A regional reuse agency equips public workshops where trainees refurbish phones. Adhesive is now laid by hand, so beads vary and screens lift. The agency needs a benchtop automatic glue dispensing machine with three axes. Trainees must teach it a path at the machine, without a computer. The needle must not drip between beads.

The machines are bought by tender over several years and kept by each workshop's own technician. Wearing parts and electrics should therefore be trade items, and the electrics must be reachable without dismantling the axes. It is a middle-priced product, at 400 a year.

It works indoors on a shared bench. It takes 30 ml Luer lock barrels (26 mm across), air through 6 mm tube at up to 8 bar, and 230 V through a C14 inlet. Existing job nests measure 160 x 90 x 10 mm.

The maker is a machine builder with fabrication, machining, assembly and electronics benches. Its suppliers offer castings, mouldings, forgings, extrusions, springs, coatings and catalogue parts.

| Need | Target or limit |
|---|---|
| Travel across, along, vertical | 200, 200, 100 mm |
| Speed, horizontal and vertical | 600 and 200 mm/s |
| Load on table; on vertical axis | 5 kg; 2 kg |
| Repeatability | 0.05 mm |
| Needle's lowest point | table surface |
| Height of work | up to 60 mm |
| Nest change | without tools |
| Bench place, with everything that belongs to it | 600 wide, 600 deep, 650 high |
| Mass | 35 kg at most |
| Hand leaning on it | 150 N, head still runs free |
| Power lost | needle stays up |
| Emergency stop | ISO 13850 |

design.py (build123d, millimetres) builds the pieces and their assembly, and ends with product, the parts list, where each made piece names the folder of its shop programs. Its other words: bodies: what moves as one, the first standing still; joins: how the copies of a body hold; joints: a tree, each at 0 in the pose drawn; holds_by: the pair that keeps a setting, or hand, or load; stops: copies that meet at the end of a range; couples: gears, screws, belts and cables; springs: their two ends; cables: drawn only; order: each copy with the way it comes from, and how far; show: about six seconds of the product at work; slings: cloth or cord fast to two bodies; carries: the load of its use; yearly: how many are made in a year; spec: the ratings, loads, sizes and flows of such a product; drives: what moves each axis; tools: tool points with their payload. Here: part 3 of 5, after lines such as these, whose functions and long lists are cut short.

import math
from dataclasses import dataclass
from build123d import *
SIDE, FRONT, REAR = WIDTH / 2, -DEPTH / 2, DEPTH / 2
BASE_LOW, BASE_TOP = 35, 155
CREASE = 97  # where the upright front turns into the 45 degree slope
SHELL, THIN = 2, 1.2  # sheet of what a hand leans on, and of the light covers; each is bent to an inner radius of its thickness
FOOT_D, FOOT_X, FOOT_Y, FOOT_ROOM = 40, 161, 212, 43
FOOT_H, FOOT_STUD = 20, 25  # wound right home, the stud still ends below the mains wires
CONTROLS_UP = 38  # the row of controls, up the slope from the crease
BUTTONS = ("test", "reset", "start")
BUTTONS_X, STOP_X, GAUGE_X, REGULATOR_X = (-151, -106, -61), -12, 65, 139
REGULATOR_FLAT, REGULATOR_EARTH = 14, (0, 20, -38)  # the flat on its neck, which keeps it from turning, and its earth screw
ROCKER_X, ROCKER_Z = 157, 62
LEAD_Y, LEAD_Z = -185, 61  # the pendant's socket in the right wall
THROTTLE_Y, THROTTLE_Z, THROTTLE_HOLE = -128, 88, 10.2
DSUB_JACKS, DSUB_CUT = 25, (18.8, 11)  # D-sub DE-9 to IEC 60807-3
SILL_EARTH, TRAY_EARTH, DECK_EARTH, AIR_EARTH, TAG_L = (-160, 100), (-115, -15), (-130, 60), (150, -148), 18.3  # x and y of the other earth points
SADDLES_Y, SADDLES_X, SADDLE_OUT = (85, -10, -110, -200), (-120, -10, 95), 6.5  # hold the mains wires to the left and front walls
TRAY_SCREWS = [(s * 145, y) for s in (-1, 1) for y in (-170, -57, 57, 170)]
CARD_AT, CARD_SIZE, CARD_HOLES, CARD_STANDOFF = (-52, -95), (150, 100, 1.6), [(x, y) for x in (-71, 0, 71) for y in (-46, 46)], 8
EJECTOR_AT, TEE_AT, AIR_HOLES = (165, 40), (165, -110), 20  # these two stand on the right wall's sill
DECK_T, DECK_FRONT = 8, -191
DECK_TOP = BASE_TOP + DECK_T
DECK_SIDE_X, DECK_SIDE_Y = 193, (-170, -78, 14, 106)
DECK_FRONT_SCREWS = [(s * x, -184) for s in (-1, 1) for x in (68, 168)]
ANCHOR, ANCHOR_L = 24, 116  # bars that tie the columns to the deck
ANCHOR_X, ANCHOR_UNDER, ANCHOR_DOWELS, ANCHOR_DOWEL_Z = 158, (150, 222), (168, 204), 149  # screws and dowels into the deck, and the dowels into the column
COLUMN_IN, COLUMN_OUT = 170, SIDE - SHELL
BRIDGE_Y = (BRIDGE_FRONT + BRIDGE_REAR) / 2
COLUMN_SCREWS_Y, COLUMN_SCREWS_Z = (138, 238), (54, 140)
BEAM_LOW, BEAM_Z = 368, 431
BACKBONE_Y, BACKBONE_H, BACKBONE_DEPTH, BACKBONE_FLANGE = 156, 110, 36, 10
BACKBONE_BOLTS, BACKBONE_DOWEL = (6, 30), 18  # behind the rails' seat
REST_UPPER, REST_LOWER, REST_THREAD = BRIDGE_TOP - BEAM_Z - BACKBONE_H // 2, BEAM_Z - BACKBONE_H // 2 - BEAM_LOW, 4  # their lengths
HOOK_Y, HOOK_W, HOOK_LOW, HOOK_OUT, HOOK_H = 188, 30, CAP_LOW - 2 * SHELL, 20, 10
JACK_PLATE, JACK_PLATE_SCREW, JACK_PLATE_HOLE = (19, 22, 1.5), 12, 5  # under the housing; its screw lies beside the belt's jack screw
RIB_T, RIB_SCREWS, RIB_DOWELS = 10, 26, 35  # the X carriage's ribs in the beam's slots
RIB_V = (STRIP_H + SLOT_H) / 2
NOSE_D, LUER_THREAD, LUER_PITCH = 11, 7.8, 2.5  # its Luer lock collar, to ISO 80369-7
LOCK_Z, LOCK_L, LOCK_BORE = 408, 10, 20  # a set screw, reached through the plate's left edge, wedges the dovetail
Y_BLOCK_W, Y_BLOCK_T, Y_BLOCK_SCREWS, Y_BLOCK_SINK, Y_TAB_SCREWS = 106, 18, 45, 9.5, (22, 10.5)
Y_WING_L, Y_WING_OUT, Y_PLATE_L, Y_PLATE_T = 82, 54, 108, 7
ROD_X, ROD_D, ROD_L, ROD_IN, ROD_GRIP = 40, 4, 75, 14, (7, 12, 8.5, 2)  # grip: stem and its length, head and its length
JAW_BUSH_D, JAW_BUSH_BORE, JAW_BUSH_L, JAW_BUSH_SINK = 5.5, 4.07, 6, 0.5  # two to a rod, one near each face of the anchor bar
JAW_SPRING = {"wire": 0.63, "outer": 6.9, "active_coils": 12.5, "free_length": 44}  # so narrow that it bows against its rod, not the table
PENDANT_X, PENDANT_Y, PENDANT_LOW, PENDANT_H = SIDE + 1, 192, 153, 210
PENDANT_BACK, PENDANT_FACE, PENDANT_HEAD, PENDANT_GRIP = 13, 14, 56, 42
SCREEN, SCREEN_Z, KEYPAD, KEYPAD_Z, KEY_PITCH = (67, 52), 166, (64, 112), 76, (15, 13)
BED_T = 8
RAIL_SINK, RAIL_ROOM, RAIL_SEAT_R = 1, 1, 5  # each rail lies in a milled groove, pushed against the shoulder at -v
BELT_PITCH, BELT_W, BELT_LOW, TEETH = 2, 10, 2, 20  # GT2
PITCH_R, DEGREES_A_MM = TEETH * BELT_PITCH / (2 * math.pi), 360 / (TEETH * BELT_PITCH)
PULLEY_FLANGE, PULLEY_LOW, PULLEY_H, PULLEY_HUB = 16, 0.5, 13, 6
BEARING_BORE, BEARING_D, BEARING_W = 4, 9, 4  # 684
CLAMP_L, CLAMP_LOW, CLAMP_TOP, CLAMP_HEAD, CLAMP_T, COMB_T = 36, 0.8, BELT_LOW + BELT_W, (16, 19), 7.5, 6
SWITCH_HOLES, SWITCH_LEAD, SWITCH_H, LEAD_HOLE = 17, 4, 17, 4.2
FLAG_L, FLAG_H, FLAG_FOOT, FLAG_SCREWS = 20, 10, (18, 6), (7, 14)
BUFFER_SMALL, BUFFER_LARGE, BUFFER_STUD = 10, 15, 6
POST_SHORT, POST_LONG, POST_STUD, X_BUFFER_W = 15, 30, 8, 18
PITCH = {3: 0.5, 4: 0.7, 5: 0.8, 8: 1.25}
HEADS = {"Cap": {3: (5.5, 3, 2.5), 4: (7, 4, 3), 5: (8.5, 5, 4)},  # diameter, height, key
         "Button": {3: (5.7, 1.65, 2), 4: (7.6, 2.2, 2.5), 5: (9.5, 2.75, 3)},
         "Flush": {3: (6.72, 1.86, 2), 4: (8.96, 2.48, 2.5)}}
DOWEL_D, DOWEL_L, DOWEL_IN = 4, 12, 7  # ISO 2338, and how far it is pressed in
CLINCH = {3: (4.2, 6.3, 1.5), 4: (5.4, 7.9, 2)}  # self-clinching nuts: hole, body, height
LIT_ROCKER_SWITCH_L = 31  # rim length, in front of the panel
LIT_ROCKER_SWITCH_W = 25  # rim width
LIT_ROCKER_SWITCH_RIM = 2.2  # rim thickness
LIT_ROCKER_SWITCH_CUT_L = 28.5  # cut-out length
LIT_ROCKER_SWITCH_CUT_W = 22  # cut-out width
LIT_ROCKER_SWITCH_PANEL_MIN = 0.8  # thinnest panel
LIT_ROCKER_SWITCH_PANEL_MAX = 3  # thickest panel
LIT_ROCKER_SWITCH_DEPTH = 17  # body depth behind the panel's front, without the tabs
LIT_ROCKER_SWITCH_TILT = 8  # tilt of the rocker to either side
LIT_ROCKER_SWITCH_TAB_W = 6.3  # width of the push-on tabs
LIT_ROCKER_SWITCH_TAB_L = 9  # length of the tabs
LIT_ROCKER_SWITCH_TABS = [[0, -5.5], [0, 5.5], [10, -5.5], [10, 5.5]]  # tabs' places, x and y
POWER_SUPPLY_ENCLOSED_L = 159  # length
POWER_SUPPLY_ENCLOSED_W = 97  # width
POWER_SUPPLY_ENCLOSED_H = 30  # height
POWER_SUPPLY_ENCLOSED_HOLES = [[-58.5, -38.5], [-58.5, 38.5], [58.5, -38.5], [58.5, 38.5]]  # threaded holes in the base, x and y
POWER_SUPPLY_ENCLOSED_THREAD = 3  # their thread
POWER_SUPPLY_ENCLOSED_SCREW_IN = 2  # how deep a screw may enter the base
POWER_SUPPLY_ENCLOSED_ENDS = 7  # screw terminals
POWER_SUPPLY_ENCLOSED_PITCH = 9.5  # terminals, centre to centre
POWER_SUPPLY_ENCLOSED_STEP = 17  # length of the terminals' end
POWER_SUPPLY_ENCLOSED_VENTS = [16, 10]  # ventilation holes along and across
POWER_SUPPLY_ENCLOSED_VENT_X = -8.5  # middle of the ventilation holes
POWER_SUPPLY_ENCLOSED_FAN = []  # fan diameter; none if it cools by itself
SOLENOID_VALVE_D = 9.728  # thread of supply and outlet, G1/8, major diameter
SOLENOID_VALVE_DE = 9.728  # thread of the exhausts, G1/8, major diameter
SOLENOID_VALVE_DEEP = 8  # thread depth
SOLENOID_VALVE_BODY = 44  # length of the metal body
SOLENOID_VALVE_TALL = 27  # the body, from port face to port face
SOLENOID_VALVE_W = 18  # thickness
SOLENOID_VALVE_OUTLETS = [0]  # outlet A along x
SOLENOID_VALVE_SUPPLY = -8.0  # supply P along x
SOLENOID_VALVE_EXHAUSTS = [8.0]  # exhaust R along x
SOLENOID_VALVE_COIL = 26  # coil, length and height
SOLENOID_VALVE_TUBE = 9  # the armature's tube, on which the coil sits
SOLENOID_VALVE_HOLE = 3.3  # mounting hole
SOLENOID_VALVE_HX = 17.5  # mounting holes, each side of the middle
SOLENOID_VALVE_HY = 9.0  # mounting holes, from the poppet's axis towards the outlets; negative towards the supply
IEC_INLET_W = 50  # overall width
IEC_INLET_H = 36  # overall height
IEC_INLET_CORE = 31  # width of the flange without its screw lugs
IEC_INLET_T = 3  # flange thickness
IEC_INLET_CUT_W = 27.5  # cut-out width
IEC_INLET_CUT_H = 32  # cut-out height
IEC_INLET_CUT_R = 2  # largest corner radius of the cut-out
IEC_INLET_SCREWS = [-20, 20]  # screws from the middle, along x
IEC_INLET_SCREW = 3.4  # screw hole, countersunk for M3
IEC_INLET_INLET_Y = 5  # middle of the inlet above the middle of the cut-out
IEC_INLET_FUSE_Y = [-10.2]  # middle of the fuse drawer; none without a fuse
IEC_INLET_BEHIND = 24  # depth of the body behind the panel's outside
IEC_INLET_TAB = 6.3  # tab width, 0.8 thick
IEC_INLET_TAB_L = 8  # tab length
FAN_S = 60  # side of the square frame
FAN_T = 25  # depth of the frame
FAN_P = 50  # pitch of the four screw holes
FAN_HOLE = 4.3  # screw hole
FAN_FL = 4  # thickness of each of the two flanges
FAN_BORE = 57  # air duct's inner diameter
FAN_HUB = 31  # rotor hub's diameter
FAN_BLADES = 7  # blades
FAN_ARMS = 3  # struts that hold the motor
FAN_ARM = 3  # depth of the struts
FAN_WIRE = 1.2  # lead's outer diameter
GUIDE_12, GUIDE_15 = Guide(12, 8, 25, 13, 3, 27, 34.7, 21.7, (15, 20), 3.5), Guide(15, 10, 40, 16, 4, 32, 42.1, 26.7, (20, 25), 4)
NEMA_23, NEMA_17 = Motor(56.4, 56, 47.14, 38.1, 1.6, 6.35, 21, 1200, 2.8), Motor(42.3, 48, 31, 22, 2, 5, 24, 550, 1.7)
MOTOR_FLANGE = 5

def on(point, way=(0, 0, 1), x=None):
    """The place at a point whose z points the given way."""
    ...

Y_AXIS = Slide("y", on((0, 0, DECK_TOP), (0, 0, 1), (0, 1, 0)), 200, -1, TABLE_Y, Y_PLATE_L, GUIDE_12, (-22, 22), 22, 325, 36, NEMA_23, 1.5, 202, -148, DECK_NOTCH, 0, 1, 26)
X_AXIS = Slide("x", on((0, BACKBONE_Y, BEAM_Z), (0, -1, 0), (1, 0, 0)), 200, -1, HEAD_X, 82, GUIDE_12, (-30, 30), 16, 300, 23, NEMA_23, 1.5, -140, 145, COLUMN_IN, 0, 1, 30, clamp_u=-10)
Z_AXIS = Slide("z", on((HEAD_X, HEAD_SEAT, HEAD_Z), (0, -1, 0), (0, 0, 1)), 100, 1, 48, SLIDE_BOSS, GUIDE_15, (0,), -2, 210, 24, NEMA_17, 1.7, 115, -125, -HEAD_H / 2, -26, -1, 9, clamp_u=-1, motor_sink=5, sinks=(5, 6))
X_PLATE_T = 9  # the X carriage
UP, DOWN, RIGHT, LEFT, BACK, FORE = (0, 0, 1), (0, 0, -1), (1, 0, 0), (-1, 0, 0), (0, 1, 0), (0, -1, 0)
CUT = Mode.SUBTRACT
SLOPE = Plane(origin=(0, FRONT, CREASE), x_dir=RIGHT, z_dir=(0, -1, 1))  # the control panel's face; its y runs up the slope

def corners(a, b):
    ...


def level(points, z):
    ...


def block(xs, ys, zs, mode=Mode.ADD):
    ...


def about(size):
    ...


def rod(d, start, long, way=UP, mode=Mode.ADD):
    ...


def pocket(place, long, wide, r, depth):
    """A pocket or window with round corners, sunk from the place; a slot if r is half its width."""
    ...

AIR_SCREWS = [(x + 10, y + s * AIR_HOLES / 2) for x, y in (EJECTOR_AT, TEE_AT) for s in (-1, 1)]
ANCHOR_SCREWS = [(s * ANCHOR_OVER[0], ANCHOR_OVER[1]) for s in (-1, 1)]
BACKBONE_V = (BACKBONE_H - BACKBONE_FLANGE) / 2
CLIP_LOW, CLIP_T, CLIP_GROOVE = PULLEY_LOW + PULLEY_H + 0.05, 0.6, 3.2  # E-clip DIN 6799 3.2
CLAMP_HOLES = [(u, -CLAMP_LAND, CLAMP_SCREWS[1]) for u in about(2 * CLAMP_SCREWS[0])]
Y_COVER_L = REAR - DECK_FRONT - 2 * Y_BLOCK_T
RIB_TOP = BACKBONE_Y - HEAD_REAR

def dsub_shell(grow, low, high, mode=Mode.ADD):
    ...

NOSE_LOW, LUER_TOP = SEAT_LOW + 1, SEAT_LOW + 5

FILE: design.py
def pendant_outline(low):
    a, b, top = PENDANT_HEAD, PENDANT_GRIP, PENDANT_H
    with BuildSketch(Plane.XY.offset(low)) as outline:
        with BuildLine():
            for s in (-1, 1):
                Line((s * b, 3), (s * b, 84))
                Spline((s * b, 84), (s * (a + b) / 2, 115), (s * a, 143), tangents=[(0, 1), (0, 1)])
                Line((s * a, 143), (s * a, top - 5))
            ThreePointArc((-a, top - 5), (0, top), (a, top - 5))
            ThreePointArc((-b, 3), (0, 0), (b, 3))
        make_face()
        fillet([v for v in outline.vertices() if v.Y < 10 or v.Y > top - 10], 7)
    return outline.sketch


PENDANT_T, LOOP_TOP = PENDANT_BACK + PENDANT_FACE, HOOK_LOW + SHELL - PENDANT_LOW


def plug_room():
    with BuildPart() as room:
        dsub_shell(0.58, -4, 0)
    with Locations(on((0, 0, PENDANT_BACK), FORE, RIGHT)):
        add(room.part, mode=CUT)


def make_pendant_back():
    """Origin: the middle of its lower end, on its back; its y points up. The loop hangs on the hook."""
    with BuildPart() as part:
        extrude(pendant_outline(0), amount=PENDANT_BACK)
        fillet(part.faces().sort_by(Axis.Z)[0].edges(), 2)
        with BuildSketch(Plane.XY.offset(2)):
            with Locations((HOOK_Y - PENDANT_Y + 2, LOOP_TOP)):
                RectangleRounded(64, 16, 7.9)
                Rectangle(64, 16, align=(Align.CENTER, Align.MAX))
                with Locations((0, -7)):
                    RectangleRounded(48, 14, 4, mode=CUT)
        extrude(amount=PENDANT_BACK - 2)
        plug_room()
    return part.part


def make_pendant_front():
    with BuildPart() as part:
        extrude(pendant_outline(PENDANT_BACK), amount=PENDANT_FACE)
        fillet(part.faces().sort_by(Axis.Z)[-1].edges(), 5)
        for grow, z in ((6, PENDANT_T), (0, PENDANT_T - 2.5)):
            with BuildSketch(Plane.XY.offset(z)):
                with Locations((0, SCREEN_Z)):
                    Rectangle(SCREEN[0] + grow, SCREEN[1] + grow)
        loft(mode=CUT)
        block(about(SCREEN[0]), [SCREEN_Z + y for y in about(SCREEN[1])], (PENDANT_T - 4, PENDANT_T), CUT)
        pocket(Pos(0, KEYPAD_Z, PENDANT_T), *KEYPAD, 4, 1.5)
        plug_room()
    return part.part


def make_pendant_screen():
    with BuildPart() as part:
        block(about(SCREEN[0]), [SCREEN_Z + y for y in about(SCREEN[1])], (PENDANT_T - 4, PENDANT_T - 2.5))
    return part.part


def make_pendant_keypad():
    with BuildPart() as part:
        with BuildSketch(Plane.XY.offset(PENDANT_T - 1.5)):
            with Locations((0, KEYPAD_Z)):
                RectangleRounded(*KEYPAD, 4)
        extrude(amount=1)
    return part.part


def make_pendant_switch():
    """The enabling switch, on the side of the grip."""
    with BuildPart() as part:
        block((-PENDANT_GRIP - 4, -PENDANT_GRIP), (26, 74), (PENDANT_BACK + 1, PENDANT_BACK + 8))
    return part.part


def make_pendant_keys():
    with BuildPart() as part:
        with BuildSketch(Plane.XY.offset(PENDANT_T - 0.5)):
            with Locations((0, KEYPAD_Z - 8)):
                with GridLocations(*KEY_PITCH, 4, 7):
                    RectangleRounded(KEY_PITCH[0] - 2, KEY_PITCH[1] - 2, 2)
            with Locations((0, KEYPAD_Z + 45)):
                RectangleRounded(20, 12, 2)
                with GridLocations(3 * KEY_PITCH[0], 0, 2, 1):
                    RectangleRounded(KEY_PITCH[0] - 2, 12, 2)
        extrude(amount=0.6)
    return part.part

def make_lit_rocker_switch_housing():
    with BuildPart() as housing:
        with Locations((0, 0, LIT_ROCKER_SWITCH_RIM / 2)):
            Box(LIT_ROCKER_SWITCH_L, LIT_ROCKER_SWITCH_W, LIT_ROCKER_SWITCH_RIM)
        fillet(housing.edges().filter_by(Axis.Z), 1)
        chamfer(housing.faces().sort_by(Axis.Z)[-1].edges(), 0.5)
        with Locations((0, 0, -LIT_ROCKER_SWITCH_DEPTH / 2)):
            Box(LIT_ROCKER_SWITCH_CUT_L - 0.3, LIT_ROCKER_SWITCH_CUT_W - 0.3, LIT_ROCKER_SWITCH_DEPTH)
        with BuildSketch(Plane.XZ):  # snap wedges at both ends; their slopes take every panel thickness
            end = LIT_ROCKER_SWITCH_CUT_L / 2
            Polygon((end - 0.2, -LIT_ROCKER_SWITCH_PANEL_MIN), (end + 0.1, -LIT_ROCKER_SWITCH_PANEL_MIN), (end + 0.6, -LIT_ROCKER_SWITCH_PANEL_MAX), (end - 0.2, -LIT_ROCKER_SWITCH_DEPTH * 0.65), align=None)
            mirror(about=Plane.YZ)
        extrude(amount=LIT_ROCKER_SWITCH_CUT_W * 0.22, both=True)
        with Locations((0, 0, -2.5 - LIT_ROCKER_SWITCH_L / 10)):  # well for the rocker
            Box(LIT_ROCKER_SWITCH_CUT_L - 2.3, LIT_ROCKER_SWITCH_CUT_W - 1.7, LIT_ROCKER_SWITCH_L, align=(Align.CENTER, Align.CENTER, Align.MIN), mode=Mode.SUBTRACT)
        with Locations(Location((0, 0, LIT_ROCKER_SWITCH_RIM / 2), (90, 0, 0))):
            Cylinder(0.65, LIT_ROCKER_SWITCH_CUT_W - 0.8, mode=Mode.SUBTRACT)  # the rocker's pivots snap in here
        with Locations(*[(x, y, -LIT_ROCKER_SWITCH_DEPTH - LIT_ROCKER_SWITCH_TAB_L / 2) for x, y in LIT_ROCKER_SWITCH_TABS]):
            Box(0.8, LIT_ROCKER_SWITCH_TAB_W, LIT_ROCKER_SWITCH_TAB_L)
        with Locations(*[Location((x, y, -LIT_ROCKER_SWITCH_DEPTH - LIT_ROCKER_SWITCH_TAB_L * 0.6), (0, 90, 0)) for x, y in LIT_ROCKER_SWITCH_TABS]):
            Cylinder(LIT_ROCKER_SWITCH_TAB_W / 7, 2, mode=Mode.SUBTRACT)
    return housing.part


def make_lit_rocker_switch_rocker():
    r, slope = LIT_ROCKER_SWITCH_CUT_L / 2 - 1.3, math.tan(math.radians(LIT_ROCKER_SWITCH_TILT))
    top = LIT_ROCKER_SWITCH_RIM / 2 + 0.3  # height of the V's bottom above the pivot
    with BuildPart() as level:
        with BuildSketch(Plane.XZ):
            Circle(r)
            Polygon((0, top), (r, top + r * slope), (r, -2), (-r, -2), (-r, top + r * slope), align=None, mode=Mode.INTERSECT)
        extrude(amount=LIT_ROCKER_SWITCH_CUT_W / 2 - 1, both=True)
        with Locations(Location((0, 0, 0), (90, 0, 0))):
            Cylinder(0.6, LIT_ROCKER_SWITCH_CUT_W - 0.9)
        with BuildSketch(Plane(Location((0.55 * r, 0, top + 0.55 * r * slope), (0, -LIT_ROCKER_SWITCH_TILT, 0)))):
            Rectangle(r * 0.4, 0.6)  # I: on
        extrude(amount=-0.2, mode=Mode.SUBTRACT)
        with BuildSketch(Plane(Location((-0.55 * r, 0, top + 0.55 * r * slope), (0, LIT_ROCKER_SWITCH_TILT, 0)))):
            Circle(r * 0.2)  # O: off
            Circle(r * 0.2 - 0.5, mode=Mode.SUBTRACT)
        extrude(amount=-0.2, mode=Mode.SUBTRACT)
    with BuildPart() as rocker:
        with Locations(Location((0, 0, LIT_ROCKER_SWITCH_RIM / 2), (0, -LIT_ROCKER_SWITCH_TILT, 0))):
            add(level.part)
    return rocker.part


def make_power_supply_enclosed_supply():
    edge = POWER_SUPPLY_ENCLOSED_L / 2 - POWER_SUPPLY_ENCLOSED_STEP  # the cover ends here, the terminals begin
    side = -POWER_SUPPLY_ENCLOSED_W / 2 + 3 + POWER_SUPPLY_ENCLOSED_ENDS * POWER_SUPPLY_ENCLOSED_PITCH / 2  # middle of the terminals
    low = Align.CENTER, Align.CENTER, Align.MIN
    with BuildPart() as supply:
        with Locations((-POWER_SUPPLY_ENCLOSED_STEP / 2, 0, 0)):
            Box(POWER_SUPPLY_ENCLOSED_L - POWER_SUPPLY_ENCLOSED_STEP, POWER_SUPPLY_ENCLOSED_W, POWER_SUPPLY_ENCLOSED_H, align=low)
        Box(POWER_SUPPLY_ENCLOSED_L, POWER_SUPPLY_ENCLOSED_W, 1.5, align=low)
        with Locations((edge + POWER_SUPPLY_ENCLOSED_STEP / 2 - 1, side, 0)):
            Box(POWER_SUPPLY_ENCLOSED_STEP - 2, POWER_SUPPLY_ENCLOSED_ENDS * POWER_SUPPLY_ENCLOSED_PITCH + 1.5, POWER_SUPPLY_ENCLOSED_H - 13, align=low)
        with Locations(*[(edge + POWER_SUPPLY_ENCLOSED_STEP / 2 - 1, side + (k - POWER_SUPPLY_ENCLOSED_ENDS / 2) * POWER_SUPPLY_ENCLOSED_PITCH, 0) for k in range(POWER_SUPPLY_ENCLOSED_ENDS + 1)]):
            Box(POWER_SUPPLY_ENCLOSED_STEP - 2, 1.5, POWER_SUPPLY_ENCLOSED_H - 5, align=low)
        with Locations(*[(edge + POWER_SUPPLY_ENCLOSED_STEP / 2, side + (k + 0.5 - POWER_SUPPLY_ENCLOSED_ENDS / 2) * POWER_SUPPLY_ENCLOSED_PITCH, POWER_SUPPLY_ENCLOSED_H - 13) for k in range(POWER_SUPPLY_ENCLOSED_ENDS)]):
            Cylinder(POWER_SUPPLY_ENCLOSED_PITCH * 0.35, 2.5, align=low)  # terminal screws
        with Locations(*[(edge + POWER_SUPPLY_ENCLOSED_STEP / 2, side + (k + 0.5 - POWER_SUPPLY_ENCLOSED_ENDS / 2) * POWER_SUPPLY_ENCLOSED_PITCH, POWER_SUPPLY_ENCLOSED_H - 10.5) for k in range(POWER_SUPPLY_ENCLOSED_ENDS)]):
            Box(POWER_SUPPLY_ENCLOSED_PITCH * 0.6, 1, 1.6, mode=Mode.SUBTRACT)
        with Locations(Location((edge, POWER_SUPPLY_ENCLOSED_W / 2 - 5, POWER_SUPPLY_ENCLOSED_H / 2), (0, 90, 0))):
            Cylinder(2.5, 4, align=low)  # trims the output voltage
        with Locations((POWER_SUPPLY_ENCLOSED_VENT_X, 0, POWER_SUPPLY_ENCLOSED_H)):
            with GridLocations(8, 8, *POWER_SUPPLY_ENCLOSED_VENTS):
                Cylinder(2.5, 2, mode=Mode.SUBTRACT)
        for fan in POWER_SUPPLY_ENCLOSED_FAN:
            with BuildSketch(Plane.XY.offset(POWER_SUPPLY_ENCLOSED_H)):
                with Locations((-POWER_SUPPLY_ENCLOSED_L / 2 + fan / 2 + 8, 0)):
                    for r in (1, 0.78, 0.56):
                        Circle(r * fan / 2)
                        Circle(r * fan / 2 - 4, mode=Mode.SUBTRACT)
                    Rectangle(fan, 3, mode=Mode.SUBTRACT)
                    Rectangle(3, fan, mode=Mode.SUBTRACT)
            extrude(amount=-1, mode=Mode.SUBTRACT)
        with Locations(*[(x, y, 0) for x, y in POWER_SUPPLY_ENCLOSED_HOLES]):
            Cylinder(POWER_SUPPLY_ENCLOSED_THREAD / 2, POWER_SUPPLY_ENCLOSED_SCREW_IN, align=low, mode=Mode.SUBTRACT)
    return supply.part


def make_power_supply_enclosed_terminal_cover():
    edge = POWER_SUPPLY_ENCLOSED_L / 2 - POWER_SUPPLY_ENCLOSED_STEP
    with BuildPart() as cover:
        with Locations((edge + 0.3, -POWER_SUPPLY_ENCLOSED_W / 2 + 3 + POWER_SUPPLY_ENCLOSED_ENDS * POWER_SUPPLY_ENCLOSED_PITCH / 2, POWER_SUPPLY_ENCLOSED_H - 0.5)):
            Box(POWER_SUPPLY_ENCLOSED_STEP - 0.3, POWER_SUPPLY_ENCLOSED_ENDS * POWER_SUPPLY_ENCLOSED_PITCH + 1.5, 1.2, align=(Align.MIN, Align.CENTER, Align.MAX))
        with Locations((POWER_SUPPLY_ENCLOSED_L / 2, -POWER_SUPPLY_ENCLOSED_W / 2 + 3 + POWER_SUPPLY_ENCLOSED_ENDS * POWER_SUPPLY_ENCLOSED_PITCH / 2, POWER_SUPPLY_ENCLOSED_H - 0.5)):
            Box(1.2, POWER_SUPPLY_ENCLOSED_ENDS * POWER_SUPPLY_ENCLOSED_PITCH + 1.5, 7, align=(Align.MAX, Align.CENTER, Align.MAX))
    return cover.part


VALVE_TUBE_AT = Vector(SOLENOID_VALVE_BODY / 2, (SOLENOID_VALVE_TALL - SOLENOID_VALVE_COIL) / 2 - 1, SOLENOID_VALVE_W / 2)


def make_solenoid_valve_body():
    with BuildPart() as body:
        with Locations((0, 0, SOLENOID_VALVE_W / 2)):
            Box(SOLENOID_VALVE_BODY, SOLENOID_VALVE_TALL, SOLENOID_VALVE_W)
        fillet(body.edges().filter_by(Axis.X), 1)
        with Locations((-SOLENOID_VALVE_HX, SOLENOID_VALVE_HY), (SOLENOID_VALVE_HX, SOLENOID_VALVE_HY)):
            Cylinder(SOLENOID_VALVE_HOLE / 2, 3 * SOLENOID_VALVE_W, mode=Mode.SUBTRACT)
        with Locations(*[Location((x, SOLENOID_VALVE_TALL / 2, SOLENOID_VALVE_W / 2), (90, 0, 0)) for x in SOLENOID_VALVE_OUTLETS], Location((SOLENOID_VALVE_SUPPLY, -SOLENOID_VALVE_TALL / 2, SOLENOID_VALVE_W / 2), (90, 0, 0))):
            Cylinder(SOLENOID_VALVE_D / 2, 2 * SOLENOID_VALVE_DEEP, mode=Mode.SUBTRACT)
        with Locations(*[Location((x, -SOLENOID_VALVE_TALL / 2, SOLENOID_VALVE_W / 2), (90, 0, 0)) for x in SOLENOID_VALVE_EXHAUSTS]):
            Cylinder(SOLENOID_VALVE_DE / 2, 2 * SOLENOID_VALVE_DEEP, mode=Mode.SUBTRACT)
        rod(SOLENOID_VALVE_TUBE, VALVE_TUBE_AT, SOLENOID_VALVE_COIL, RIGHT)
        rod(0.68 * SOLENOID_VALVE_W, VALVE_TUBE_AT + Vector(SOLENOID_VALVE_COIL, 0, 0), 4, RIGHT)  # the nut that holds the coil
    return body.part


def make_solenoid_valve_coil():
    x, top = SOLENOID_VALVE_BODY / 2, SOLENOID_VALVE_TALL / 2 - 1
    with BuildPart() as coil:
        with Locations((x + SOLENOID_VALVE_COIL / 2, top - SOLENOID_VALVE_COIL / 2, SOLENOID_VALVE_W / 2)):
            Box(SOLENOID_VALVE_COIL, SOLENOID_VALVE_COIL, SOLENOID_VALVE_W - 0.4)
        with Locations((x + SOLENOID_VALVE_COIL / 2 + 0.5, top + 13, SOLENOID_VALVE_W / 2)):
            Box(SOLENOID_VALVE_COIL - 1, 26, SOLENOID_VALVE_W - 2)  # the plug
        with Locations(Location((x + SOLENOID_VALVE_COIL + 2, top + 15, SOLENOID_VALVE_W / 2), (0, 90, 0))):
            Cylinder(0.36 * SOLENOID_VALVE_W, 12)  # its cable gland
            Cylinder(3.5, 13, mode=Mode.SUBTRACT)
        with Locations(Location((x + SOLENOID_VALVE_COIL / 2, top + 26, SOLENOID_VALVE_W / 2), (90, 0, 0))):
            Cylinder(2.5, 3, mode=Mode.SUBTRACT)  # the plug's screw, sunk
        chamfer(coil.edges().filter_by(Axis.Y), 0.8)
        rod(SOLENOID_VALVE_TUBE, VALVE_TUBE_AT, SOLENOID_VALVE_COIL, RIGHT, CUT)
    return coil.part


def make_iec_inlet_inlet():
    floor = IEC_INLET_T - 16.5  # the pins stand on it
    with BuildPart() as inlet:
        with BuildSketch():
            RectangleRounded(IEC_INLET_CORE, IEC_INLET_H, 2)
            for x in IEC_INLET_SCREWS:
                with Locations((x, 0)):
                    Circle(IEC_INLET_W / 2 - abs(x))
            make_hull()
        extrude(amount=IEC_INLET_T)
        with BuildSketch():
            RectangleRounded(IEC_INLET_CUT_W - 0.4, IEC_INLET_CUT_H - 0.4, IEC_INLET_CUT_R + 0.3)
        extrude(amount=-IEC_INLET_BEHIND)
        with BuildSketch(Plane.XY.offset(IEC_INLET_T)):
            with Locations((0, IEC_INLET_INLET_Y)):
                Polygon((-12.3, -8.3), (12.3, -8.3), (12.3, 3.3), (7.3, 8.3), (-7.3, 8.3), (-12.3, 3.3), align=None)
        extrude(amount=-16.5, mode=Mode.SUBTRACT)
        with Locations((-7, IEC_INLET_INLET_Y - 2, floor - 0.5), (7, IEC_INLET_INLET_Y - 2, floor - 0.5), (0, IEC_INLET_INLET_Y + 2, floor - 0.5)):
            Box(2, 4, 15.5, align=(Align.CENTER, Align.CENTER, Align.MIN))
        with Locations((-7, IEC_INLET_INLET_Y - 2, -IEC_INLET_BEHIND), (7, IEC_INLET_INLET_Y - 2, -IEC_INLET_BEHIND), (0, IEC_INLET_INLET_Y + 2, -IEC_INLET_BEHIND)):
            Box(0.8, IEC_INLET_TAB, 2 * IEC_INLET_TAB_L)
        for x in IEC_INLET_SCREWS:
            with Locations((x, 0, IEC_INLET_T)):
                CounterSinkHole(IEC_INLET_SCREW / 2, HEADS["Flush"][3][0] / 2, counter_sink_angle=90)
        for y in IEC_INLET_FUSE_Y:
            with BuildSketch(Plane.XY.offset(IEC_INLET_T)):
                with Locations((0, y)):
                    Rectangle(24, 8)
                    Rectangle(23, 7, mode=Mode.SUBTRACT)
                with Locations((0, y + 3)):
                    Rectangle(7, 2)  # notch to pull the drawer out
            extrude(amount=-1.5, mode=Mode.SUBTRACT)
    return inlet.part


def make_fan_frame():
    with BuildPart() as frame:
        with BuildSketch(Plane.XY, Plane.XY.offset(FAN_T - FAN_FL)):
            RectangleRounded(FAN_S, FAN_S, (FAN_S - FAN_P) * 0.42)
        extrude(amount=FAN_FL)
        with Locations((0, 0, FAN_T / 2)):
            Cylinder(FAN_S / 2 - 0.2, FAN_T)
            Cylinder(FAN_BORE / 2, FAN_T, mode=Mode.SUBTRACT)
        with Locations((0, 0, FAN_ARM / 2)):
            Cylinder(FAN_HUB / 2, FAN_ARM)  # motor's base, with the circuit board inside
        reach = (FAN_BORE + 1 - FAN_HUB) / 2 + 1
        for k in range(FAN_ARMS):
            with Locations(Location((0, 0, 0), (0, 0, 360 / FAN_ARMS * k - 90)) * Location((FAN_HUB / 2 - 1 + reach / 2, 0, FAN_ARM / 2))):
                Box(reach, 2 * FAN_WIRE + 1.4, FAN_ARM)
        with Locations(*[(x, y, FAN_T / 2) for x in (-FAN_P / 2, FAN_P / 2) for y in (-FAN_P / 2, FAN_P / 2)]):
            Cylinder(FAN_HOLE / 2 + 1.8, FAN_T)  # ribs between the flanges bear the screws
            Cylinder(FAN_HOLE / 2, FAN_T, mode=Mode.SUBTRACT)
        with Locations((0, -FAN_HUB / 2 + 1 - FAN_S / 2, FAN_WIRE / 2)):
            Box(2 * FAN_WIRE + 0.1, FAN_S, FAN_WIRE + 0.1, mode=Mode.SUBTRACT)  # the leads' channel, out through the flange
    return frame.part


def make_fan_rotor():
    low, high = FAN_ARM + 0.4, FAN_T - 0.5
    tall, tip = high - low - 0.8, FAN_BORE / 2 - 0.012 * FAN_S - 0.1
    with BuildPart() as blade:
        for r, lean in ((FAN_HUB / 2 - 0.6, 48), (tip + 2, 28)):
            c, s = math.cos(math.radians(lean)), math.sin(math.radians(lean))
            half = tall / s / 2 * 0.94
            with BuildSketch(Plane((r, 0, (low + high) / 2), (0, c, s), (1, 0, 0))):
                with BuildLine():
                    ThreePointArc((-half, 0), (0, half * 0.14 + 0.5 + FAN_S / 150), (half, 0))
                    ThreePointArc((half, 0), (0, half * 0.14), (-half, 0))
                make_face()
        loft()
        with Locations((0, 0, (low + high) / 2)):
            Cylinder(tip, high - low, mode=Mode.INTERSECT)
    with BuildPart() as rotor:
        with Locations((0, 0, (low + high) / 2)):
            Cylinder(FAN_HUB / 2, high - low)
        fillet(rotor.edges().group_by(Axis.Z)[-1], FAN_HUB * 0.04)
        for k in range(FAN_BLADES):
            add(blade.part.rotate(Axis.Z, 360 / FAN_BLADES * k))
    return rotor.part


# ---- Pieces
BLUE, BLACK = "#5aa0e6 paint", "black anodised"
STEEL, BAR, PROFILE, STAINLESS = "steel DC01", "aluminium 6061-T6", "aluminium 6063-T6", "stainless steel 303"
PIECES = {}


def made(names, material, finish, **more):
    for name in names.split(", "):
        PIECES[name] = {"folder": name.lower().replace(" ", "_"), "material": material, "finish": finish, **more}


def bought(name, sold_as, material=None, finish=None, grams=None, threads=(), **more):
    words = {"material": material, "finish": finish, "grams": grams, "threads": list(threads), **more}
    PIECES[name] = {"bought": sold_as, **{k: v for k, v in words.items() if v}}


def thread(male, d, start, end, pitch=None):
    return {"male": male, "d": d, "pitch": pitch or PITCH[d], "from": list(start), "to": list(end)}


def tapped(points, z0, z1, d=3):
    return [thread(False, d, (x, y, z0), (x, y, z1)) for x, y in points]


def panel_nut(name, sold_as, d, high, grams, finish="nickel", material="brass"):
    bought(name, sold_as, material, finish, grams, [thread(False, d, (0, 0, 0), (0, 0, high), 1)])


def barrel(d, z0, z1):
    return [thread(True, d, (0, 0, z0), (0, 0, z1), 1)]


made("Right wall, Left wall, Control panel, Rear panel, Tray, Hook cover, Column cover, Beam housing, Y cover, Z cover, Motor box", STEEL, BLUE)
made("Chain bracket, Home flag", STEEL, "zinc steel")
made("Tension bar", "mild steel S235", "zinc steel")
made("Jack plate", STEEL, "blackened steel")
made("Idler axle", "alloy steel 42CrMo4", "blackened steel")
made("Right column, Left column, Z body", PROFILE, BLUE)
made("Backbone", PROFILE, BLACK)
made("Beam strip", "aluminium 5052-H32", BLUE)
made("Y end block, Z end block", BAR, BLUE)
made("Deck, Y carriage, Table, Rear bar, Side bar, Anchor bar, Jaw, X carriage, Z slide, Cheek, Tool plate, Syringe bracket, Syringe ring, Syringe seat, Belt anchor, Belt comb", BAR, BLACK)
made("Right anchor, Left anchor, Box post", BAR, "aluminium")
made("Idler spacer, Jaw grip", STAINLESS, "stainless steel")
made("Nose bush", "acetal (POM)", "white plastic")
made("Motion card", "FR4", "green plastic")

for size, guide, grams in ((12, GUIDE_12, 34), (15, GUIDE_15, 59)):
    sold_as = f"profile rail and carriage miniature {size}, standard, cut to length"
    bought(f"Guide block {size}", sold_as, "bearing steel", "ground steel", grams, tapped(corners(*guide.holes), guide.top, guide.top - guide.deep))
    for axis in (Y_AXIS, X_AXIS, Z_AXIS):
        if axis.guide is guide:
            bought(f"{axis.name.upper()} rail", sold_as, "bearing steel", "ground steel", round(axis.rail_l * (0.65 if size == 12 else 1.06)))
BRAKE_MOTOR = "NEMA stepper motor 17, 42 x 48, D shaft 5, 0.55 N m, 1.7 A, with power-off brake 24 V, 4 W, 0.4 N m"
bought("Z brake", BRAKE_MOTOR, "steel", "zinc steel", 110)
for size, motor, sold_as, grams in ((23, NEMA_23, "NEMA stepper motor 23, 56 x 56, D shaft 6.35, 1.2 N m, 2.8 A", 690), (17, NEMA_17, BRAKE_MOTOR, 360)):
    bought(f"Stepper {size}", sold_as, "laminated steel", "black paint", grams, tapped(corners(motor.bolts, motor.bolts), 0, -4.5) if size == 17 else ())
    bought(f"Stepper shaft {size}", sold_as, STAINLESS, "ground steel", 9 if size == 23 else 6)
    bought(f"Pulley {size}", f"timing pulley GT2, 20 teeth, 10 mm belt, bore {motor.shaft}", "aluminium 6061", "aluminium", 6,
           [thread(False, 3, (x * motor.shaft / 2, y * motor.shaft / 2, -PULLEY_HUB / 2), (x * 8, y * 8, -PULLEY_HUB / 2)) for x, y in ((1, 0), (0, 1))])
for axis in (Y_AXIS, X_AXIS, Z_AXIS):
    long = 2 * abs(axis.motor_u - axis.idler_u) + TEETH * BELT_PITCH
    bought(f"{axis.name.upper()} belt", f"timing belt round-tooth 2 mm, 10 wide, endless, {long} long", "rubber", "black rubber", round(long * 0.013, 1), flexible=True)
bought("Idler", "toothed idler pulley GT2, 20 teeth, 10 mm belt, bore 9", "aluminium 6061", "aluminium", 2.2)
bought("Bearing inner ring", "BEARING 684")
bought("Bearing outer ring", "BEARING 684")
bought("E-clip", "DIN6799 3.2")
bought("Dowel", f"ISO2338 {DOWEL_D}x{DOWEL_L}")
bought("Jaw rod", f"ground stainless shaft {ROD_D} g6, {ROD_L} long, chamfered", "stainless steel 420", "ground steel", 7.3)
bought("Jaw bush", f"plain plastic bush, bore {ROD_D}, outer {JAW_BUSH_D}, {JAW_BUSH_L} long", "PA6", "dark grey plastic", 0.1)
bought("Jaw spring", f"stainless compression spring, wire {JAW_SPRING['wire']}, outer {JAW_SPRING['outer']}, free length {JAW_SPRING['free_length']}", "stainless steel 304", "stainless steel", 0.7)
bought("Pulley set screw", "ISO4026 M3x4")
bought("Rod set screw", "ISO4026 M3x8")
bought("Lock screw", f"ISO4026 M4x{LOCK_L}")
for m in CLINCH:
    bought(f"Clinch nut M{m}", f"CLINCH M{m}")
bought("Standoff", f"STANDOFF M3x{CARD_STANDOFF}")
for long, grams in ((REST_UPPER, 0.94), (REST_LOWER, 0.72)):  # they go in before the coat, which hides their heads
    bought(f"Beam standoff {long}", f"blind clinch standoff M3 x {long} with a flush head, barrel 4.2", "zinc steel", BLUE, grams, tapped([(0, 0)], long, long - REST_THREAD))
bought("Earth stud", "STUD M4x12")
bought("Insert nut", "ISO10511 M4")
bought("Washer M3", "ISO7089 M3")
bought("Spring washer", "spring lock washer M4, DIN 127 B, 4.1 x 7.6 x 0.9", "spring steel", "zinc steel", 0.2)
bought("Wire saddle", "self-adhesive nylon wire saddle, base 16 x 16", "PA6", "white plastic", 0.8)
bought("Lock nut", "ISO4035 M8")
bought("Weld nut", "hexagon weld nut DIN 929 M8", "mild steel S235", "steel", 6, [thread(False, 8, (0, 0, 0), (0, 0, 6.5))])
sold_as = f"levelling foot M8 x {FOOT_STUD}, rubber base 40"
bought("Foot", sold_as, "rubber", "black rubber", 24)
bought("Foot stud", sold_as, "steel", "zinc steel", 13, [thread(True, 8, (0, 0, FOOT_H), (0, 0, FOOT_H + FOOT_STUD))])
BUFFERS = {"Buffer": BUFFER_SMALL, "Y buffer": BUFFER_LARGE, "Z buffer": BUFFER_LARGE}
for name, size in BUFFERS.items():
    bought(name, f"rubber stop buffer {size} x {size}, one M4 stud", "rubber", "black rubber", 5 if size == BUFFER_LARGE else 1.8, [thread(True, 4, (0, 0, 0), (0, 0, -BUFFER_STUD))])
for long in (POST_SHORT, POST_LONG):
    bought(f"Buffer post {long}", f"hexagon spacer M4 x {long}, male and female, 7 across flats", "steel", "zinc steel", round(0.33 * long, 1),
           [thread(True, 4, (0, 0, 0), (0, 0, -POST_STUD)), thread(False, 4, (0, 0, long), (0, 0, long - POST_STUD))])
bought("Beam grommet", "rubber grommet, hole 24, bore 18", "rubber", "black rubber", 1.7)
bought("Box grommet", "rubber grommet, hole 16, bore 12", "rubber", "black rubber", 0.9)
bought("Lead bush", f"rubber sleeve grommet, hole {LEAD_HOLE}, bore 3", "rubber", "black rubber", 0.1)
bought("Home switch", "slotted optical switch, NPN, 5 to 24 V, 15 mA", "PBT", "black plastic", 2)
bought("Drag chain", "cable drag chain 14 x 17, pitch 18, with end links and tie combs", "PA6", "black plastic", 40)
bought("Thumb screw", "knurled thumb screw M3 x 8, head 7", "steel", "blackened steel", 1.2, [thread(True, 3, (0, 0, 0), (0, 0, -8))])
sold_as = "stainless push button with a white face, hole 22, momentary, 5 A"
bought("Button body", sold_as, "stainless steel 304", "stainless steel", 29, barrel(22, 0, -16))
bought("Button", sold_as, "stainless steel 304", "white plastic", 5)
panel_nut("Button nut", sold_as, 22, 3, 5)
sold_as = "emergency stop button 22 mm, 30 mm head, twist release, 2 NC, with guard collar"
bought("Stop body", sold_as, "PA6", "black plastic", 28, barrel(22, 0, -16))
bought("Stop button", sold_as, "PC", "red plastic", 8)
bought("Stop collar", sold_as, "PC", "#f5a31a plastic", 7)
panel_nut("Stop nut", sold_as, 22, 3, 5)
sold_as = "panel pressure gauge 40, 0 to 10 bar, back entry, push-in 4"
bought("Gauge", sold_as, "stainless steel 304", "chrome", 60, barrel(40.6, 0, -12))
bought("Gauge dial", sold_as, "aluminium", "white paint", 2)
bought("Gauge pointer", sold_as, "aluminium", "black paint", 0.1)
panel_nut("Gauge nut", sold_as, 40.6, 4, 12)
sold_as = "air pressure regulator 0.5 to 8 bar, relieving, panel mount, push-in ports"
bought("Regulator", sold_as, "aluminium", "aluminium", 170, [*barrel(30, -SHELL, 7), thread(False, 4, REGULATOR_EARTH, Vector(REGULATOR_EARTH) - Vector(0, 7, 0))])
bought("Regulator knob", sold_as, "ABS", "black plastic", 9)
panel_nut("Regulator nut", sold_as, 30, 6, 1.6, "#b3141c plastic", "ABS")
sold_as = "needle valve for the vacuum, panel mount, push-in 6"
bought("Throttle", sold_as, "brass", "nickel", 31, barrel(10, -SHELL, 6))
bought("Throttle knob", sold_as, "brass", "nickel", 4)
panel_nut("Throttle nut", sold_as, 10, 3, 1.5)
sold_as = "lit rocker switch 31 x 25, cut-out 28.5 x 22, 2-pole, 16 A, 230 V"
bought("Mains switch", sold_as, "pa66", "black plastic", 11.2)
bought("Mains rocker", sold_as, "pc", "red plastic", 3.8)
bought("Mains inlet", "IEC appliance inlet C14, 10 A, with fuse T4A, screw flange", "pa6", "black plastic", 17)
bought("Earth tag", "crimp ring terminal M4, 1.5-2.5 mm2", "copper, tinned", "tin", 0.8)
bought("D-sub socket", "D-sub DE-9 panel socket, solder cups", "steel", "nickel", 8, tapped([(x, 0) for x in about(DSUB_JACKS)], -SHELL, -SHELL - 2.5))
bought("Jack screw", "D-sub jack screw, hexagon 4.75", "brass", "nickel", 0.9, [thread(True, 3, (0, 0, 0), (0, 0, -5))])
bought("Lead plug", "D-sub DE-9 moulded plug of the pendant's lead", "PVC", "#f59a2e plastic", 16)
sold_as = "GX aviation connector, 12 mm panel socket, 2 pins, for the pedal"
bought("Pedal socket", sold_as, "zinc alloy", "nickel", 6, barrel(12, -SHELL, 7.5))
panel_nut("Pedal nut", sold_as, 12, 2, 1)
sold_as = "push-in bulkhead fitting, 6 mm tube, 10 bar"
bought("Air inlet", sold_as, "brass", "nickel", 22, barrel(14, 0, -14))
panel_nut("Air inlet nut", sold_as, 14, 4, 3)
sold_as = "axial fan 60 x 60 x 25, ribbed frame, 24 V, 2 W, 38 m3/h"
bought("Fan", sold_as, "pbt, glass-filled", "black plastic", 38)
bought("Fan rotor", sold_as, "pbt, glass-filled", "dark grey plastic", 26)
sold_as = "enclosed power supply 24 V 150 W, 6.5 A, 159 x 97 x 30"
bought("Power supply", sold_as, "aluminium", "aluminium", 480, tapped(POWER_SUPPLY_ENCLOSED_HOLES, 0, POWER_SUPPLY_ENCLOSED_SCREW_IN))
bought("Terminal cover", sold_as, "pc", "clear", 2)
bought("Stepper driver", "microstep driver, 20 to 50 V, 4.2 A peak, 118 x 76 x 34", "aluminium", "black paint", 280)
sold_as = "direct-acting poppet solenoid valve 3/2, G1/8, 24 V DC, 4.8 W, closed at rest, vacuum to 8 bar"
VALVE_PORTS = {"A": (SOLENOID_VALVE_OUTLETS[0], 1), "P": (SOLENOID_VALVE_SUPPLY, -1), "R": (SOLENOID_VALVE_EXHAUSTS[0], -1)}
bought("Valve", sold_as, "aluminium", "aluminium", 43, [thread(False, SOLENOID_VALVE_D, *[(x, s * (SOLENOID_VALVE_TALL / 2 - deep), SOLENOID_VALVE_W / 2) for deep in (0, SOLENOID_VALVE_DEEP)], 0.907) for x, s in VALVE_PORTS.values()])
bought("Valve coil", sold_as, "pa6 over copper", "black plastic", 55)
for tube in (4, 6):
    bought(f"Air fitting {tube}", f"push-in pneumatic fitting G1/8, {tube} mm tube, straight, 10 bar", "brass", "nickel", 13, [thread(True, SOLENOID_VALVE_D, (0, 0, 0), (0, 0, -6), 0.907)])
bought("Ejector", "vacuum ejector with silencer, nozzle 0.5, push-in 6", "PBT", "white plastic", 16)
bought("Air tee", "push-in tee with mounting foot, 6 mm tube", "PBT", "black plastic", 12)
bought("Syringe", "dispensing barrel 30 ml, amber, Luer lock, heavy flange, 8 bar", "PP", "#8e2a14 plastic", 13, [thread(False, LUER_THREAD, (0, 0, NOSE_LOW), (0, 0, LUER_TOP), LUER_PITCH)])
bought("Piston", "wiper piston for a 30 ml barrel", "HDPE", "white plastic", 1.4)
bought("Tip", "tapered dispensing tip, 20 gauge, Luer lock", "PP", "#c98a90 plastic", 0.3, [thread(True, LUER_THREAD, (0, 0, NOSE_LOW), (0, 0, LUER_TOP), LUER_PITCH)])
sold_as = "barrel adapter 30 ml with its O-ring, 4 mm tube, 8 bar"
bought("Air cap", sold_as, "PA6-GF30", "#27a522 plastic", 11)
bought("Cap seal", sold_as, "rubber NBR", "black rubber", 0.15)
bought("Filter", "inline air filter, push-in 4", "PC", "white plastic", 12)
bought("Filter clip", "mounting clip for an inline filter of 20", "acetal", "light grey plastic", 4.5)
sold_as = "teach pendant with colour screen, 31 keys and three-position enabling switch with two contacts, RS232, 24 V"
for name, finish, grams in (("back", "#f59a2e plastic", 200), ("front", "black plastic", 220), ("screen", "#4fdbe8 plastic", 12), ("keypad", "#2c3a8c plastic", 8), ("keys", "#cfe2f7 plastic", 3), ("switch", "light grey plastic", 6)):
    bought(f"Pendant {name}", sold_as, "ABS", finish, grams)

# ---- Assembly: each copy's place and body, in the order in which it goes in
# Set screws, and all screws of motors, rails, carriages and the head, go in with medium thread locker
PLACES, BODIES, JOINS, ORDER = {}, {"frame": []}, [], []
SCREW_STANDARD = {"Cap": "ISO4762", "Button": "ISO7380", "Flush": "ISO10642"}
HOME = Location()


def way_of(place):
    return [round(c, 4) + 0.0 for c in Plane(place).z_dir]


def copy(piece, place, body):
    PLACES.setdefault(piece, []).append(place)
    name = f"{piece}-{len(PLACES[piece])}"
    BODIES.setdefault(body, []).append(name)
    return name


def put(steps, pieces, places, body="frame", way=None, travel=40, **words):
    """One step: these pieces at each of these places, from the way given, or else down the place's z."""
    places = places if isinstance(places, list) else [places]
    names = [copy(piece, place, body) for place in places for piece in pieces.split(", ")]
    steps.append({"put": names, **(words if "in_place" in words or "path" in words else {"from": list(way or way_of(places[0])), "travel": travel, **words})})
    return names


def screws(steps, kind, m, long, points, way=UP, frame=HOME, body="frame", sunk=0, **words):
    name = f"{kind} screw M{m}x{long}"
    bought(name, f"{SCREW_STANDARD[kind]} M{m}x{long}", finish="blackened steel" if (kind, m, long) == ("Flush", 4, 10) else "stainless steel")
    return put(steps, name, [frame * on(p, way) for p in points], body, travel=long + sunk + 2, **words)


def group(steps, name, inner, way, travel, **words):
    steps += [{"group": name, "steps": inner}, {"put": ["@" + name], **(words or {"from": list(way), "travel": travel})}]


def join(names, other, kind):
    JOINS.extend([name, other, kind] for name in names)


def clinch(steps, m, points, sheet, body="frame"):
    """Self-clinching nuts, pressed into a sheet from below."""
    join(put(steps, f"Clinch nut M{m}", [on(p, DOWN) for p in points], body, travel=5), sheet, "press")


def earth_stud(steps, point, way, sheet, *tags):
    """A stud through a sheet, on a spot that is kept bare, with a tag for each way given, and its nut."""
    join(put(steps, "Earth stud", on(point, way), way=tuple(-Vector(way)), travel=15), sheet, "press")
    for k, toward in enumerate(tags):
        put(steps, "Earth tag", on(Vector(point) + Vector(way) * (SHELL + 0.8 * k), way, toward), travel=15)
    put(steps, "Insert nut", on(Vector(point) + Vector(way) * (SHELL + 0.8 * len(tags)), way), travel=15)


def placed(piece, shape):
    return [place * shape for place in PLACES[piece]]


def panel_part(steps, pieces, nut, place, nut_high, from_inside=False, moving=None, **words):
    """A part in a round hole, with its nut on the panel's other side. moving: the piece of it that a hand moves, and that piece's body."""
    out = Vector(way_of(place))
    put(steps, pieces, place, way=tuple(-out if from_inside else out), travel=55, **words)
    if moving:
        steps[-1]["put"].append(copy(moving[0], place, moving[1]))
    put(steps, nut, place if from_inside else place * Pos(0, 0, -SHELL - nut_high), way=tuple(out if from_inside else -out), travel=50)


def dsub(steps, place):
    socket = put(steps, "D-sub socket", place, way=tuple(-Vector(way_of(place))), travel=15)
    put(steps, "Jack screw", [place * Pos(x, 0, 0) for x in about(DSUB_JACKS)], travel=8)
    return socket[0]


def earth_screw(steps, place):
    """A tag on a bare spot of solid metal, under a spring washer."""
    put(steps, "Earth tag", place, travel=10)
    put(steps, "Spring washer", place * Pos(0, 0, 0.8), travel=10)
    screws(steps, "Button", 4, 6, [(0, 0, 0.8 + 0.9)], UP, place)


DRIVE, STOPS = {}, {"y": {}, "x": {}, "z": {}}  # the copies that each axis's joints and couples name; its buffers, by where the carriage meets them

def fit_drive(steps, axis, bed, body):
    """Motor, idler, belt with its clamp, rails and switch of one axis."""
    n, frame, size = axis.name, axis.frame, 23 if axis.motor is NEMA_23 else 17
    up, moving = way_of(frame), f"{axis.name} carriage"
    down = [-c + 0.0 for c in up]
    join(put(steps, "Lead bush", frame * on((axis.switch_u, axis.switch_v + SWITCH_LEAD, -BED_T), DOWN), body, travel=10), bed, "press")
    turn, inner = Rot(0, 0, {"y": 0, "x": 180, "z": -90}[n]), []
    face = frame * Pos(axis.motor_u, axis.belt_v, axis.motor_w) * turn
    case, *_ = put(inner, "Stepper 23" if size == 23 else "Stepper 17, Z brake", face, body)
    shaft = copy(f"Stepper shaft {size}", face, f"{n} rotor")
    inner[-1]["put"].append(shaft)
    hub = face * Pos(0, 0, PULLEY_LOW - axis.motor_w)
    if axis.motor_sink:  # close over a sunk motor there is no room for the hub: it points outward
        hub *= Pos(0, 0, PULLEY_H) * Rot(180, 0, 0)
    pulley, = put(inner, f"Pulley {size}", hub, f"{n} rotor", up, 25)
    for way, r in ((RIGHT, axis.motor.shaft / 2 - 0.5), (BACK, axis.motor.shaft / 2)):
        put(inner, "Pulley set screw", hub * on(Vector(way) * (r + 4) + Vector(0, 0, -PULLEY_HUB / 2), way), f"{n} rotor", travel=8)
    group(steps, f"{n} motor", inner, down, 35)
    if size == 23:
        screws(steps, "Cap", 5, 10, level(axis.motor_holes, axis.motor_w - MOTOR_FLANGE), DOWN, frame, body)
    else:
        screws(steps, "Button", 3, 6, level(axis.motor_holes, 0), UP, frame, body)

    bar_place, inner, wheel = frame * Pos(axis.idler_u, axis.belt_v, 0) * Rot(0, 0, 90 - 90 * axis.inward), [], []
    bar, = put(inner, "Tension bar", bar_place, body)
    join(put(inner, "Idler axle", bar_place, body, down, 25), bar, "press")
    idler, = put(wheel, "Idler", bar_place * Pos(0, 0, PULLEY_LOW) * Rot(0, 0, (axis.idler_u - axis.motor_u) % BELT_PITCH * DEGREES_A_MM), f"{n} idler")
    for low, way in ((PULLEY_LOW, down), (PULLEY_LOW + PULLEY_H - BEARING_W, up)):
        if way is up:
            put(wheel, "Idler spacer", bar_place * Pos(0, 0, PULLEY_LOW + BEARING_W), body, travel=12)
        join(put(wheel, "Bearing outer ring", bar_place * Pos(0, 0, low), f"{n} idler", way, 8), idler, "press")
        wheel[-1]["put"].append(copy("Bearing inner ring", bar_place * Pos(0, 0, low), body))
    group(inner, f"{n} wheel", wheel, up, 20)
    put(inner, "E-clip", bar_place * Pos(0, 0, CLIP_LOW), body, way_of(bar_place * on((0, 0, 0), LEFT)), 8)
    group(steps, f"{n} tensioner", inner, up, 30)

    belt, = put(steps, f"{n.upper()} belt", frame, body, in_place="wound")  # the endless loop is laid over pulley and idler
    jack = frame * on(axis.jack, (-axis.inward, 0, 0), UP)
    if axis is Z_AXIS:
        put(steps, "Jack plate", jack, body, travel=10)
        jack *= Pos(0, 0, JACK_PLATE[2])
        screws(steps, "Flush", 3, 6, [(0, JACK_PLATE_SCREW, 0)], UP, jack, body)
    screws(steps, "Flush", 3, 16, [(0, 0, 0)], UP, jack, body)  # turned until the belt has its axis's tension; drawn as set
    screws(steps, "Button", 3, 6, level(axis.tension_holes, -BED_T), DOWN, frame, body)
    clamp = axis.carriage * axis.clamp  # closed on the belt in full view, before the carriage covers it
    away = Vector(way_of(clamp * on((0, 0, 0), BACK)))
    for piece, s in (("Belt anchor", 1), ("Belt comb", -1)):
        comb, = put(steps, piece, clamp, moving, path=[list(away * 1.5 * s), list(Vector(up) * 30)])
    screws(steps, "Cap", 3, 12, [(u, v - COMB_T, w) for u, v, w in CLAMP_HOLES], FORE, clamp, moving)

    for v in axis.rails:  # each rail comes with its blocks on it, and is pushed against its groove's shoulder
        put(steps, f"{n.upper()} rail", frame * Pos(axis.rail_mid, v, -RAIL_SINK), body, travel=30)
        steps[-1]["put"] += [copy(f"Guide block {axis.guide.width}", axis.carriage * Pos(u, v, -RAIL_SINK), moving) for u in about(2 * axis.blocks)]
    for covered in (False, True):  # blocks and clamp are run aside for the screws under them
        points = [(u, v) for u, v in axis.rail_holes if covered == (abs(u - axis.car) < axis.blocks + axis.guide.block_l / 2 + 4)]
        aside = {"aside": {name: [-axis.home * axis.stroke * c + 0.0 for c in way_of(frame * on((0, 0, 0), RIGHT))] for name in BODIES[moving]}} if covered else {}
        screws(steps, "Cap", 3, 10 if size == 23 else 12, level(points, axis.guide.high - RAIL_SINK - 4.5), UP, frame, body, 4.5, **aside)
    put(steps, "Home switch", frame * Pos(axis.switch_u, axis.switch_v, 0), body, travel=30)
    screws(steps, "Cap", 3, 8, level(axis.switch_holes, 3), UP, frame, body)
    DRIVE[n] = {"case": case, "shaft": shaft, "pulley": pulley, "idler": idler, "belt": belt, "comb": comb, "on": body}


def fit_carriage(steps, axis, piece, top):
    """The carriage takes its flag, is lowered over the belt clamp, and is screwed to the guide blocks and the clamp."""
    body, inner, (block_sink, hanger_sink) = f"{axis.name} carriage", [], axis.sinks
    name, = put(inner, piece, axis.carriage, body)
    DRIVE[axis.name]["carriage"] = name
    flag = axis.carriage * Pos(axis.home * axis.car_l / 2, axis.switch_v, axis.guide.top) * Rot(0, 0, 90 - 90 * axis.home)
    put(inner, "Home flag", flag, body, way_of(flag * on((0, 0, 0), RIGHT)), 10)
    screws(inner, "Button", 3, 5, [(THIN, v, FLAG_FOOT[1] / 2) for v in FLAG_SCREWS], RIGHT, flag, body)
    if axis is X_AXIS:
        dowels(inner, [axis.carriage * Pos(u, RIB_V, RIB_TOP) for u in about(2 * RIB_DOWELS)], name, body)
    group(steps, f"{axis.name} carriage with flag", inner, way_of(axis.frame), 40)
    screws(steps, "Cap", 3, top - block_sink - axis.top + 3, level(axis.block_holes, top - block_sink), UP, axis.carriage, body, block_sink)
    screws(steps, "Cap", 3, top - hanger_sink - CLAMP_TOP + 6, level(axis.hanger_holes, top - hanger_sink), UP, axis.carriage, body, hanger_sink)


def dowels(steps, mouths, piece, body="frame"):
    join(put(steps, "Dowel", [mouth * Pos(0, 0, -DOWEL_IN) for mouth in mouths], body, travel=DOWEL_L), piece, "press")


def fit_buffers(steps, axis, piece, seats, reach, post=0, body="frame"):
    """Buffers that the carriage itself meets end on, at reach from its middle."""
    if post:
        put(steps, f"Buffer post {post}", seats, body, travel=POST_STUD + 2)
    name, *_ = put(steps, piece, [seat * Pos(0, 0, post) for seat in seats], body, travel=BUFFER_STUD + 2)
    face = (axis.carriage.inverse() * seats[0] * Pos(0, 0, post + BUFFERS[piece])).position.X
    STOPS[axis.name][round(face - math.copysign(reach, face), 2)] = name


# The shell takes its nuts, is welded and coated, and then takes its feet, controls and sockets
FEET, LEDGE_LOW, Y_MID = corners(2 * FOOT_X, 2 * FOOT_Y), BASE_TOP - SHELL, (DECK_FRONT + REAR) / 2
Y_BLOCK_HOLES = [(x, Y_MID + y) for x, y in corners(2 * Y_BLOCK_SCREWS, Y_COVER_L + Y_BLOCK_T)]
for s, piece in ((1, "Right wall"), (-1, "Left wall")):
    steps = ORDER if s > 0 else []
    sheet, = put(steps, piece, HOME)
    clinch(steps, 3, [(s * DECK_SIDE_X, y, LEDGE_LOW) for y in DECK_SIDE_Y], sheet)
    join(put(steps, "Clinch nut M4", [Pos(x, y, BASE_LOW + SHELL) for x, y in TRAY_SCREWS if s * x > 0], travel=5), sheet, "press")
    join(put(steps, "Weld nut", [Pos(x, y, BASE_LOW + SHELL) for x, y in FEET if s * x > 0], travel=10), sheet, "weld")
clinch(ORDER, 3, level(AIR_SCREWS, BASE_LOW), "Right wall-1")
group(ORDER, "left wall", steps, LEFT, 40)
panel = []
put(panel, "Control panel", Pos(0, FRONT, CREASE))
clinch(panel, 3, level(DECK_FRONT_SCREWS, LEDGE_LOW), "Control panel-1")
clinch(panel, 4, level(Y_BLOCK_HOLES[::2], LEDGE_LOW), "Control panel-1")
group(ORDER, "control panel", panel, way_of(SLOPE.location), 40)
join(["Left wall-1", "Control panel-1"], "Right wall-1", "weld")
join(["Control panel-1"], "Left wall-1", "weld")
earth_stud(ORDER, (*SILL_EARTH, BASE_LOW), UP, "Left wall-1", BACK, FORE, RIGHT)
earth_stud(ORDER, (*AIR_EARTH, BASE_LOW), UP, "Right wall-1", LEFT)
join(put(ORDER, "Wire saddle", [on((SHELL - SIDE, y, ROCKER_Z), RIGHT, BACK) for y in SADDLES_Y], travel=10), "Left wall-1", "glue")
join(put(ORDER, "Wire saddle", [on((x, FRONT + SHELL, ROCKER_Z), BACK, RIGHT) for x in SADDLES_X], travel=10), "Right wall-1", "glue")
for k, (x, y) in enumerate(FEET):
    foot = []
    put(foot, "Foot, Foot stud", Pos(x, y, 0))
    put(foot, "Lock nut", Pos(x, y, BASE_LOW - 4), travel=25)
    group(ORDER, f"foot {k + 1}", foot, DOWN, 25)
CONTROL = {x: SLOPE.location * Pos(x, CONTROLS_UP, 0) for x in (*BUTTONS_X, STOP_X, GAUGE_X, REGULATOR_X)}
for name, x in zip(BUTTONS, BUTTONS_X):
    panel_part(ORDER, "Button body", "Button nut", CONTROL[x], 3, moving=("Button", f"{name} button"))
panel_part(ORDER, "Stop body, Stop collar", "Stop nut", CONTROL[STOP_X], 3, moving=("Stop button", "stop button"))
panel_part(ORDER, "Gauge, Gauge dial", "Gauge nut", CONTROL[GAUGE_X], 4, moving=("Gauge pointer", "pointer"))
join(["Gauge dial-1"], "Gauge-1", "press")  # it is fixed inside the gauge as sold
panel_part(ORDER, "Regulator", "Regulator nut", CONTROL[REGULATOR_X], 6, True, ("Regulator knob", "regulator knob"), path=[[0, 23, -23], [0, 70, 0], [0, 0, 140]])
earth_screw(ORDER, CONTROL[REGULATOR_X] * on(REGULATOR_EARTH, BACK, DOWN))
EJECTOR_PLACE, TEE_PLACE = (on((*at, BASE_LOW + SHELL), UP, BACK) for at in (EJECTOR_AT, TEE_AT))
put(ORDER, "Ejector", EJECTOR_PLACE)
put(ORDER, "Air tee", TEE_PLACE)
screws(ORDER, "Button", 3, 8, level(AIR_SCREWS, BASE_LOW + SHELL + 4))
THROTTLE_PLACE, LEAD_PLACE = on((SIDE, THROTTLE_Y, THROTTLE_Z), RIGHT, BACK), on((SIDE, LEAD_Y, LEAD_Z), RIGHT, BACK)
panel_part(ORDER, "Throttle", "Throttle nut", THROTTLE_PLACE, 3, True, ("Throttle knob", "throttle knob"))
ROCKER_PLACE = on((ROCKER_X, FRONT, ROCKER_Z), FORE, UP)
join(put(ORDER, "Mains switch", ROCKER_PLACE), "Right wall-1", "snap")
ORDER[-1]["put"].append(copy("Mains rocker", ROCKER_PLACE, "rocker"))
LEAD_SOCKET = dsub(ORDER, LEAD_PLACE)

# The Y axis is built on the deck, and the X axis on the backbone
frame, beam = [], []
put(frame, "Deck", Y_AXIS.frame)
fit_drive(frame, Y_AXIS, "Deck-1", "frame")
fit_carriage(frame, Y_AXIS, "Y carriage", Y_AXIS.top + Y_PLATE_T)
earth_screw(frame, on((*DECK_EARTH, BASE_TOP), DOWN, BACK))
put(beam, "Backbone", X_AXIS.frame)
for s in (-1, 1):
    dowels(beam, [on((s * COLUMN_IN, BACKBONE_Y + BACKBONE_DOWEL, BEAM_Z + v), (s, 0, 0)) for v in about(2 * BACKBONE_V)], "Backbone-1")
fit_drive(beam, X_AXIS, "Backbone-1", "frame")
fit_carriage(beam, X_AXIS, "X carriage", X_AXIS.top + X_PLATE_T)

# Dowels set deck, anchors, columns and backbone square to each other; the finished frame is lowered into the shell
for s, side in ((-1, "Left"), (1, "Right")):
    inner = []
    bar, = put(inner, f"{side} anchor", Pos(s * COLUMN_IN, BRIDGE_Y, BASE_TOP))
    dowels(inner, [Pos(s * ANCHOR_X, y, BASE_TOP) for y in ANCHOR_DOWELS], bar)
    dowels(inner, [on((s * COLUMN_IN, y, ANCHOR_DOWEL_Z), (s, 0, 0)) for y in COLUMN_SCREWS_Y], bar)
    group(frame, f"{side.lower()} anchor with dowels", inner, DOWN, 20)
screws(frame, "Cap", 4, 25, [(s * ANCHOR_X, y, BASE_TOP - ANCHOR + 3.5) for s in (-1, 1) for y in ANCHOR_UNDER], DOWN)
screws(frame, "Flush", 3, 14, level(ANCHOR_SCREWS, DECK_TOP))
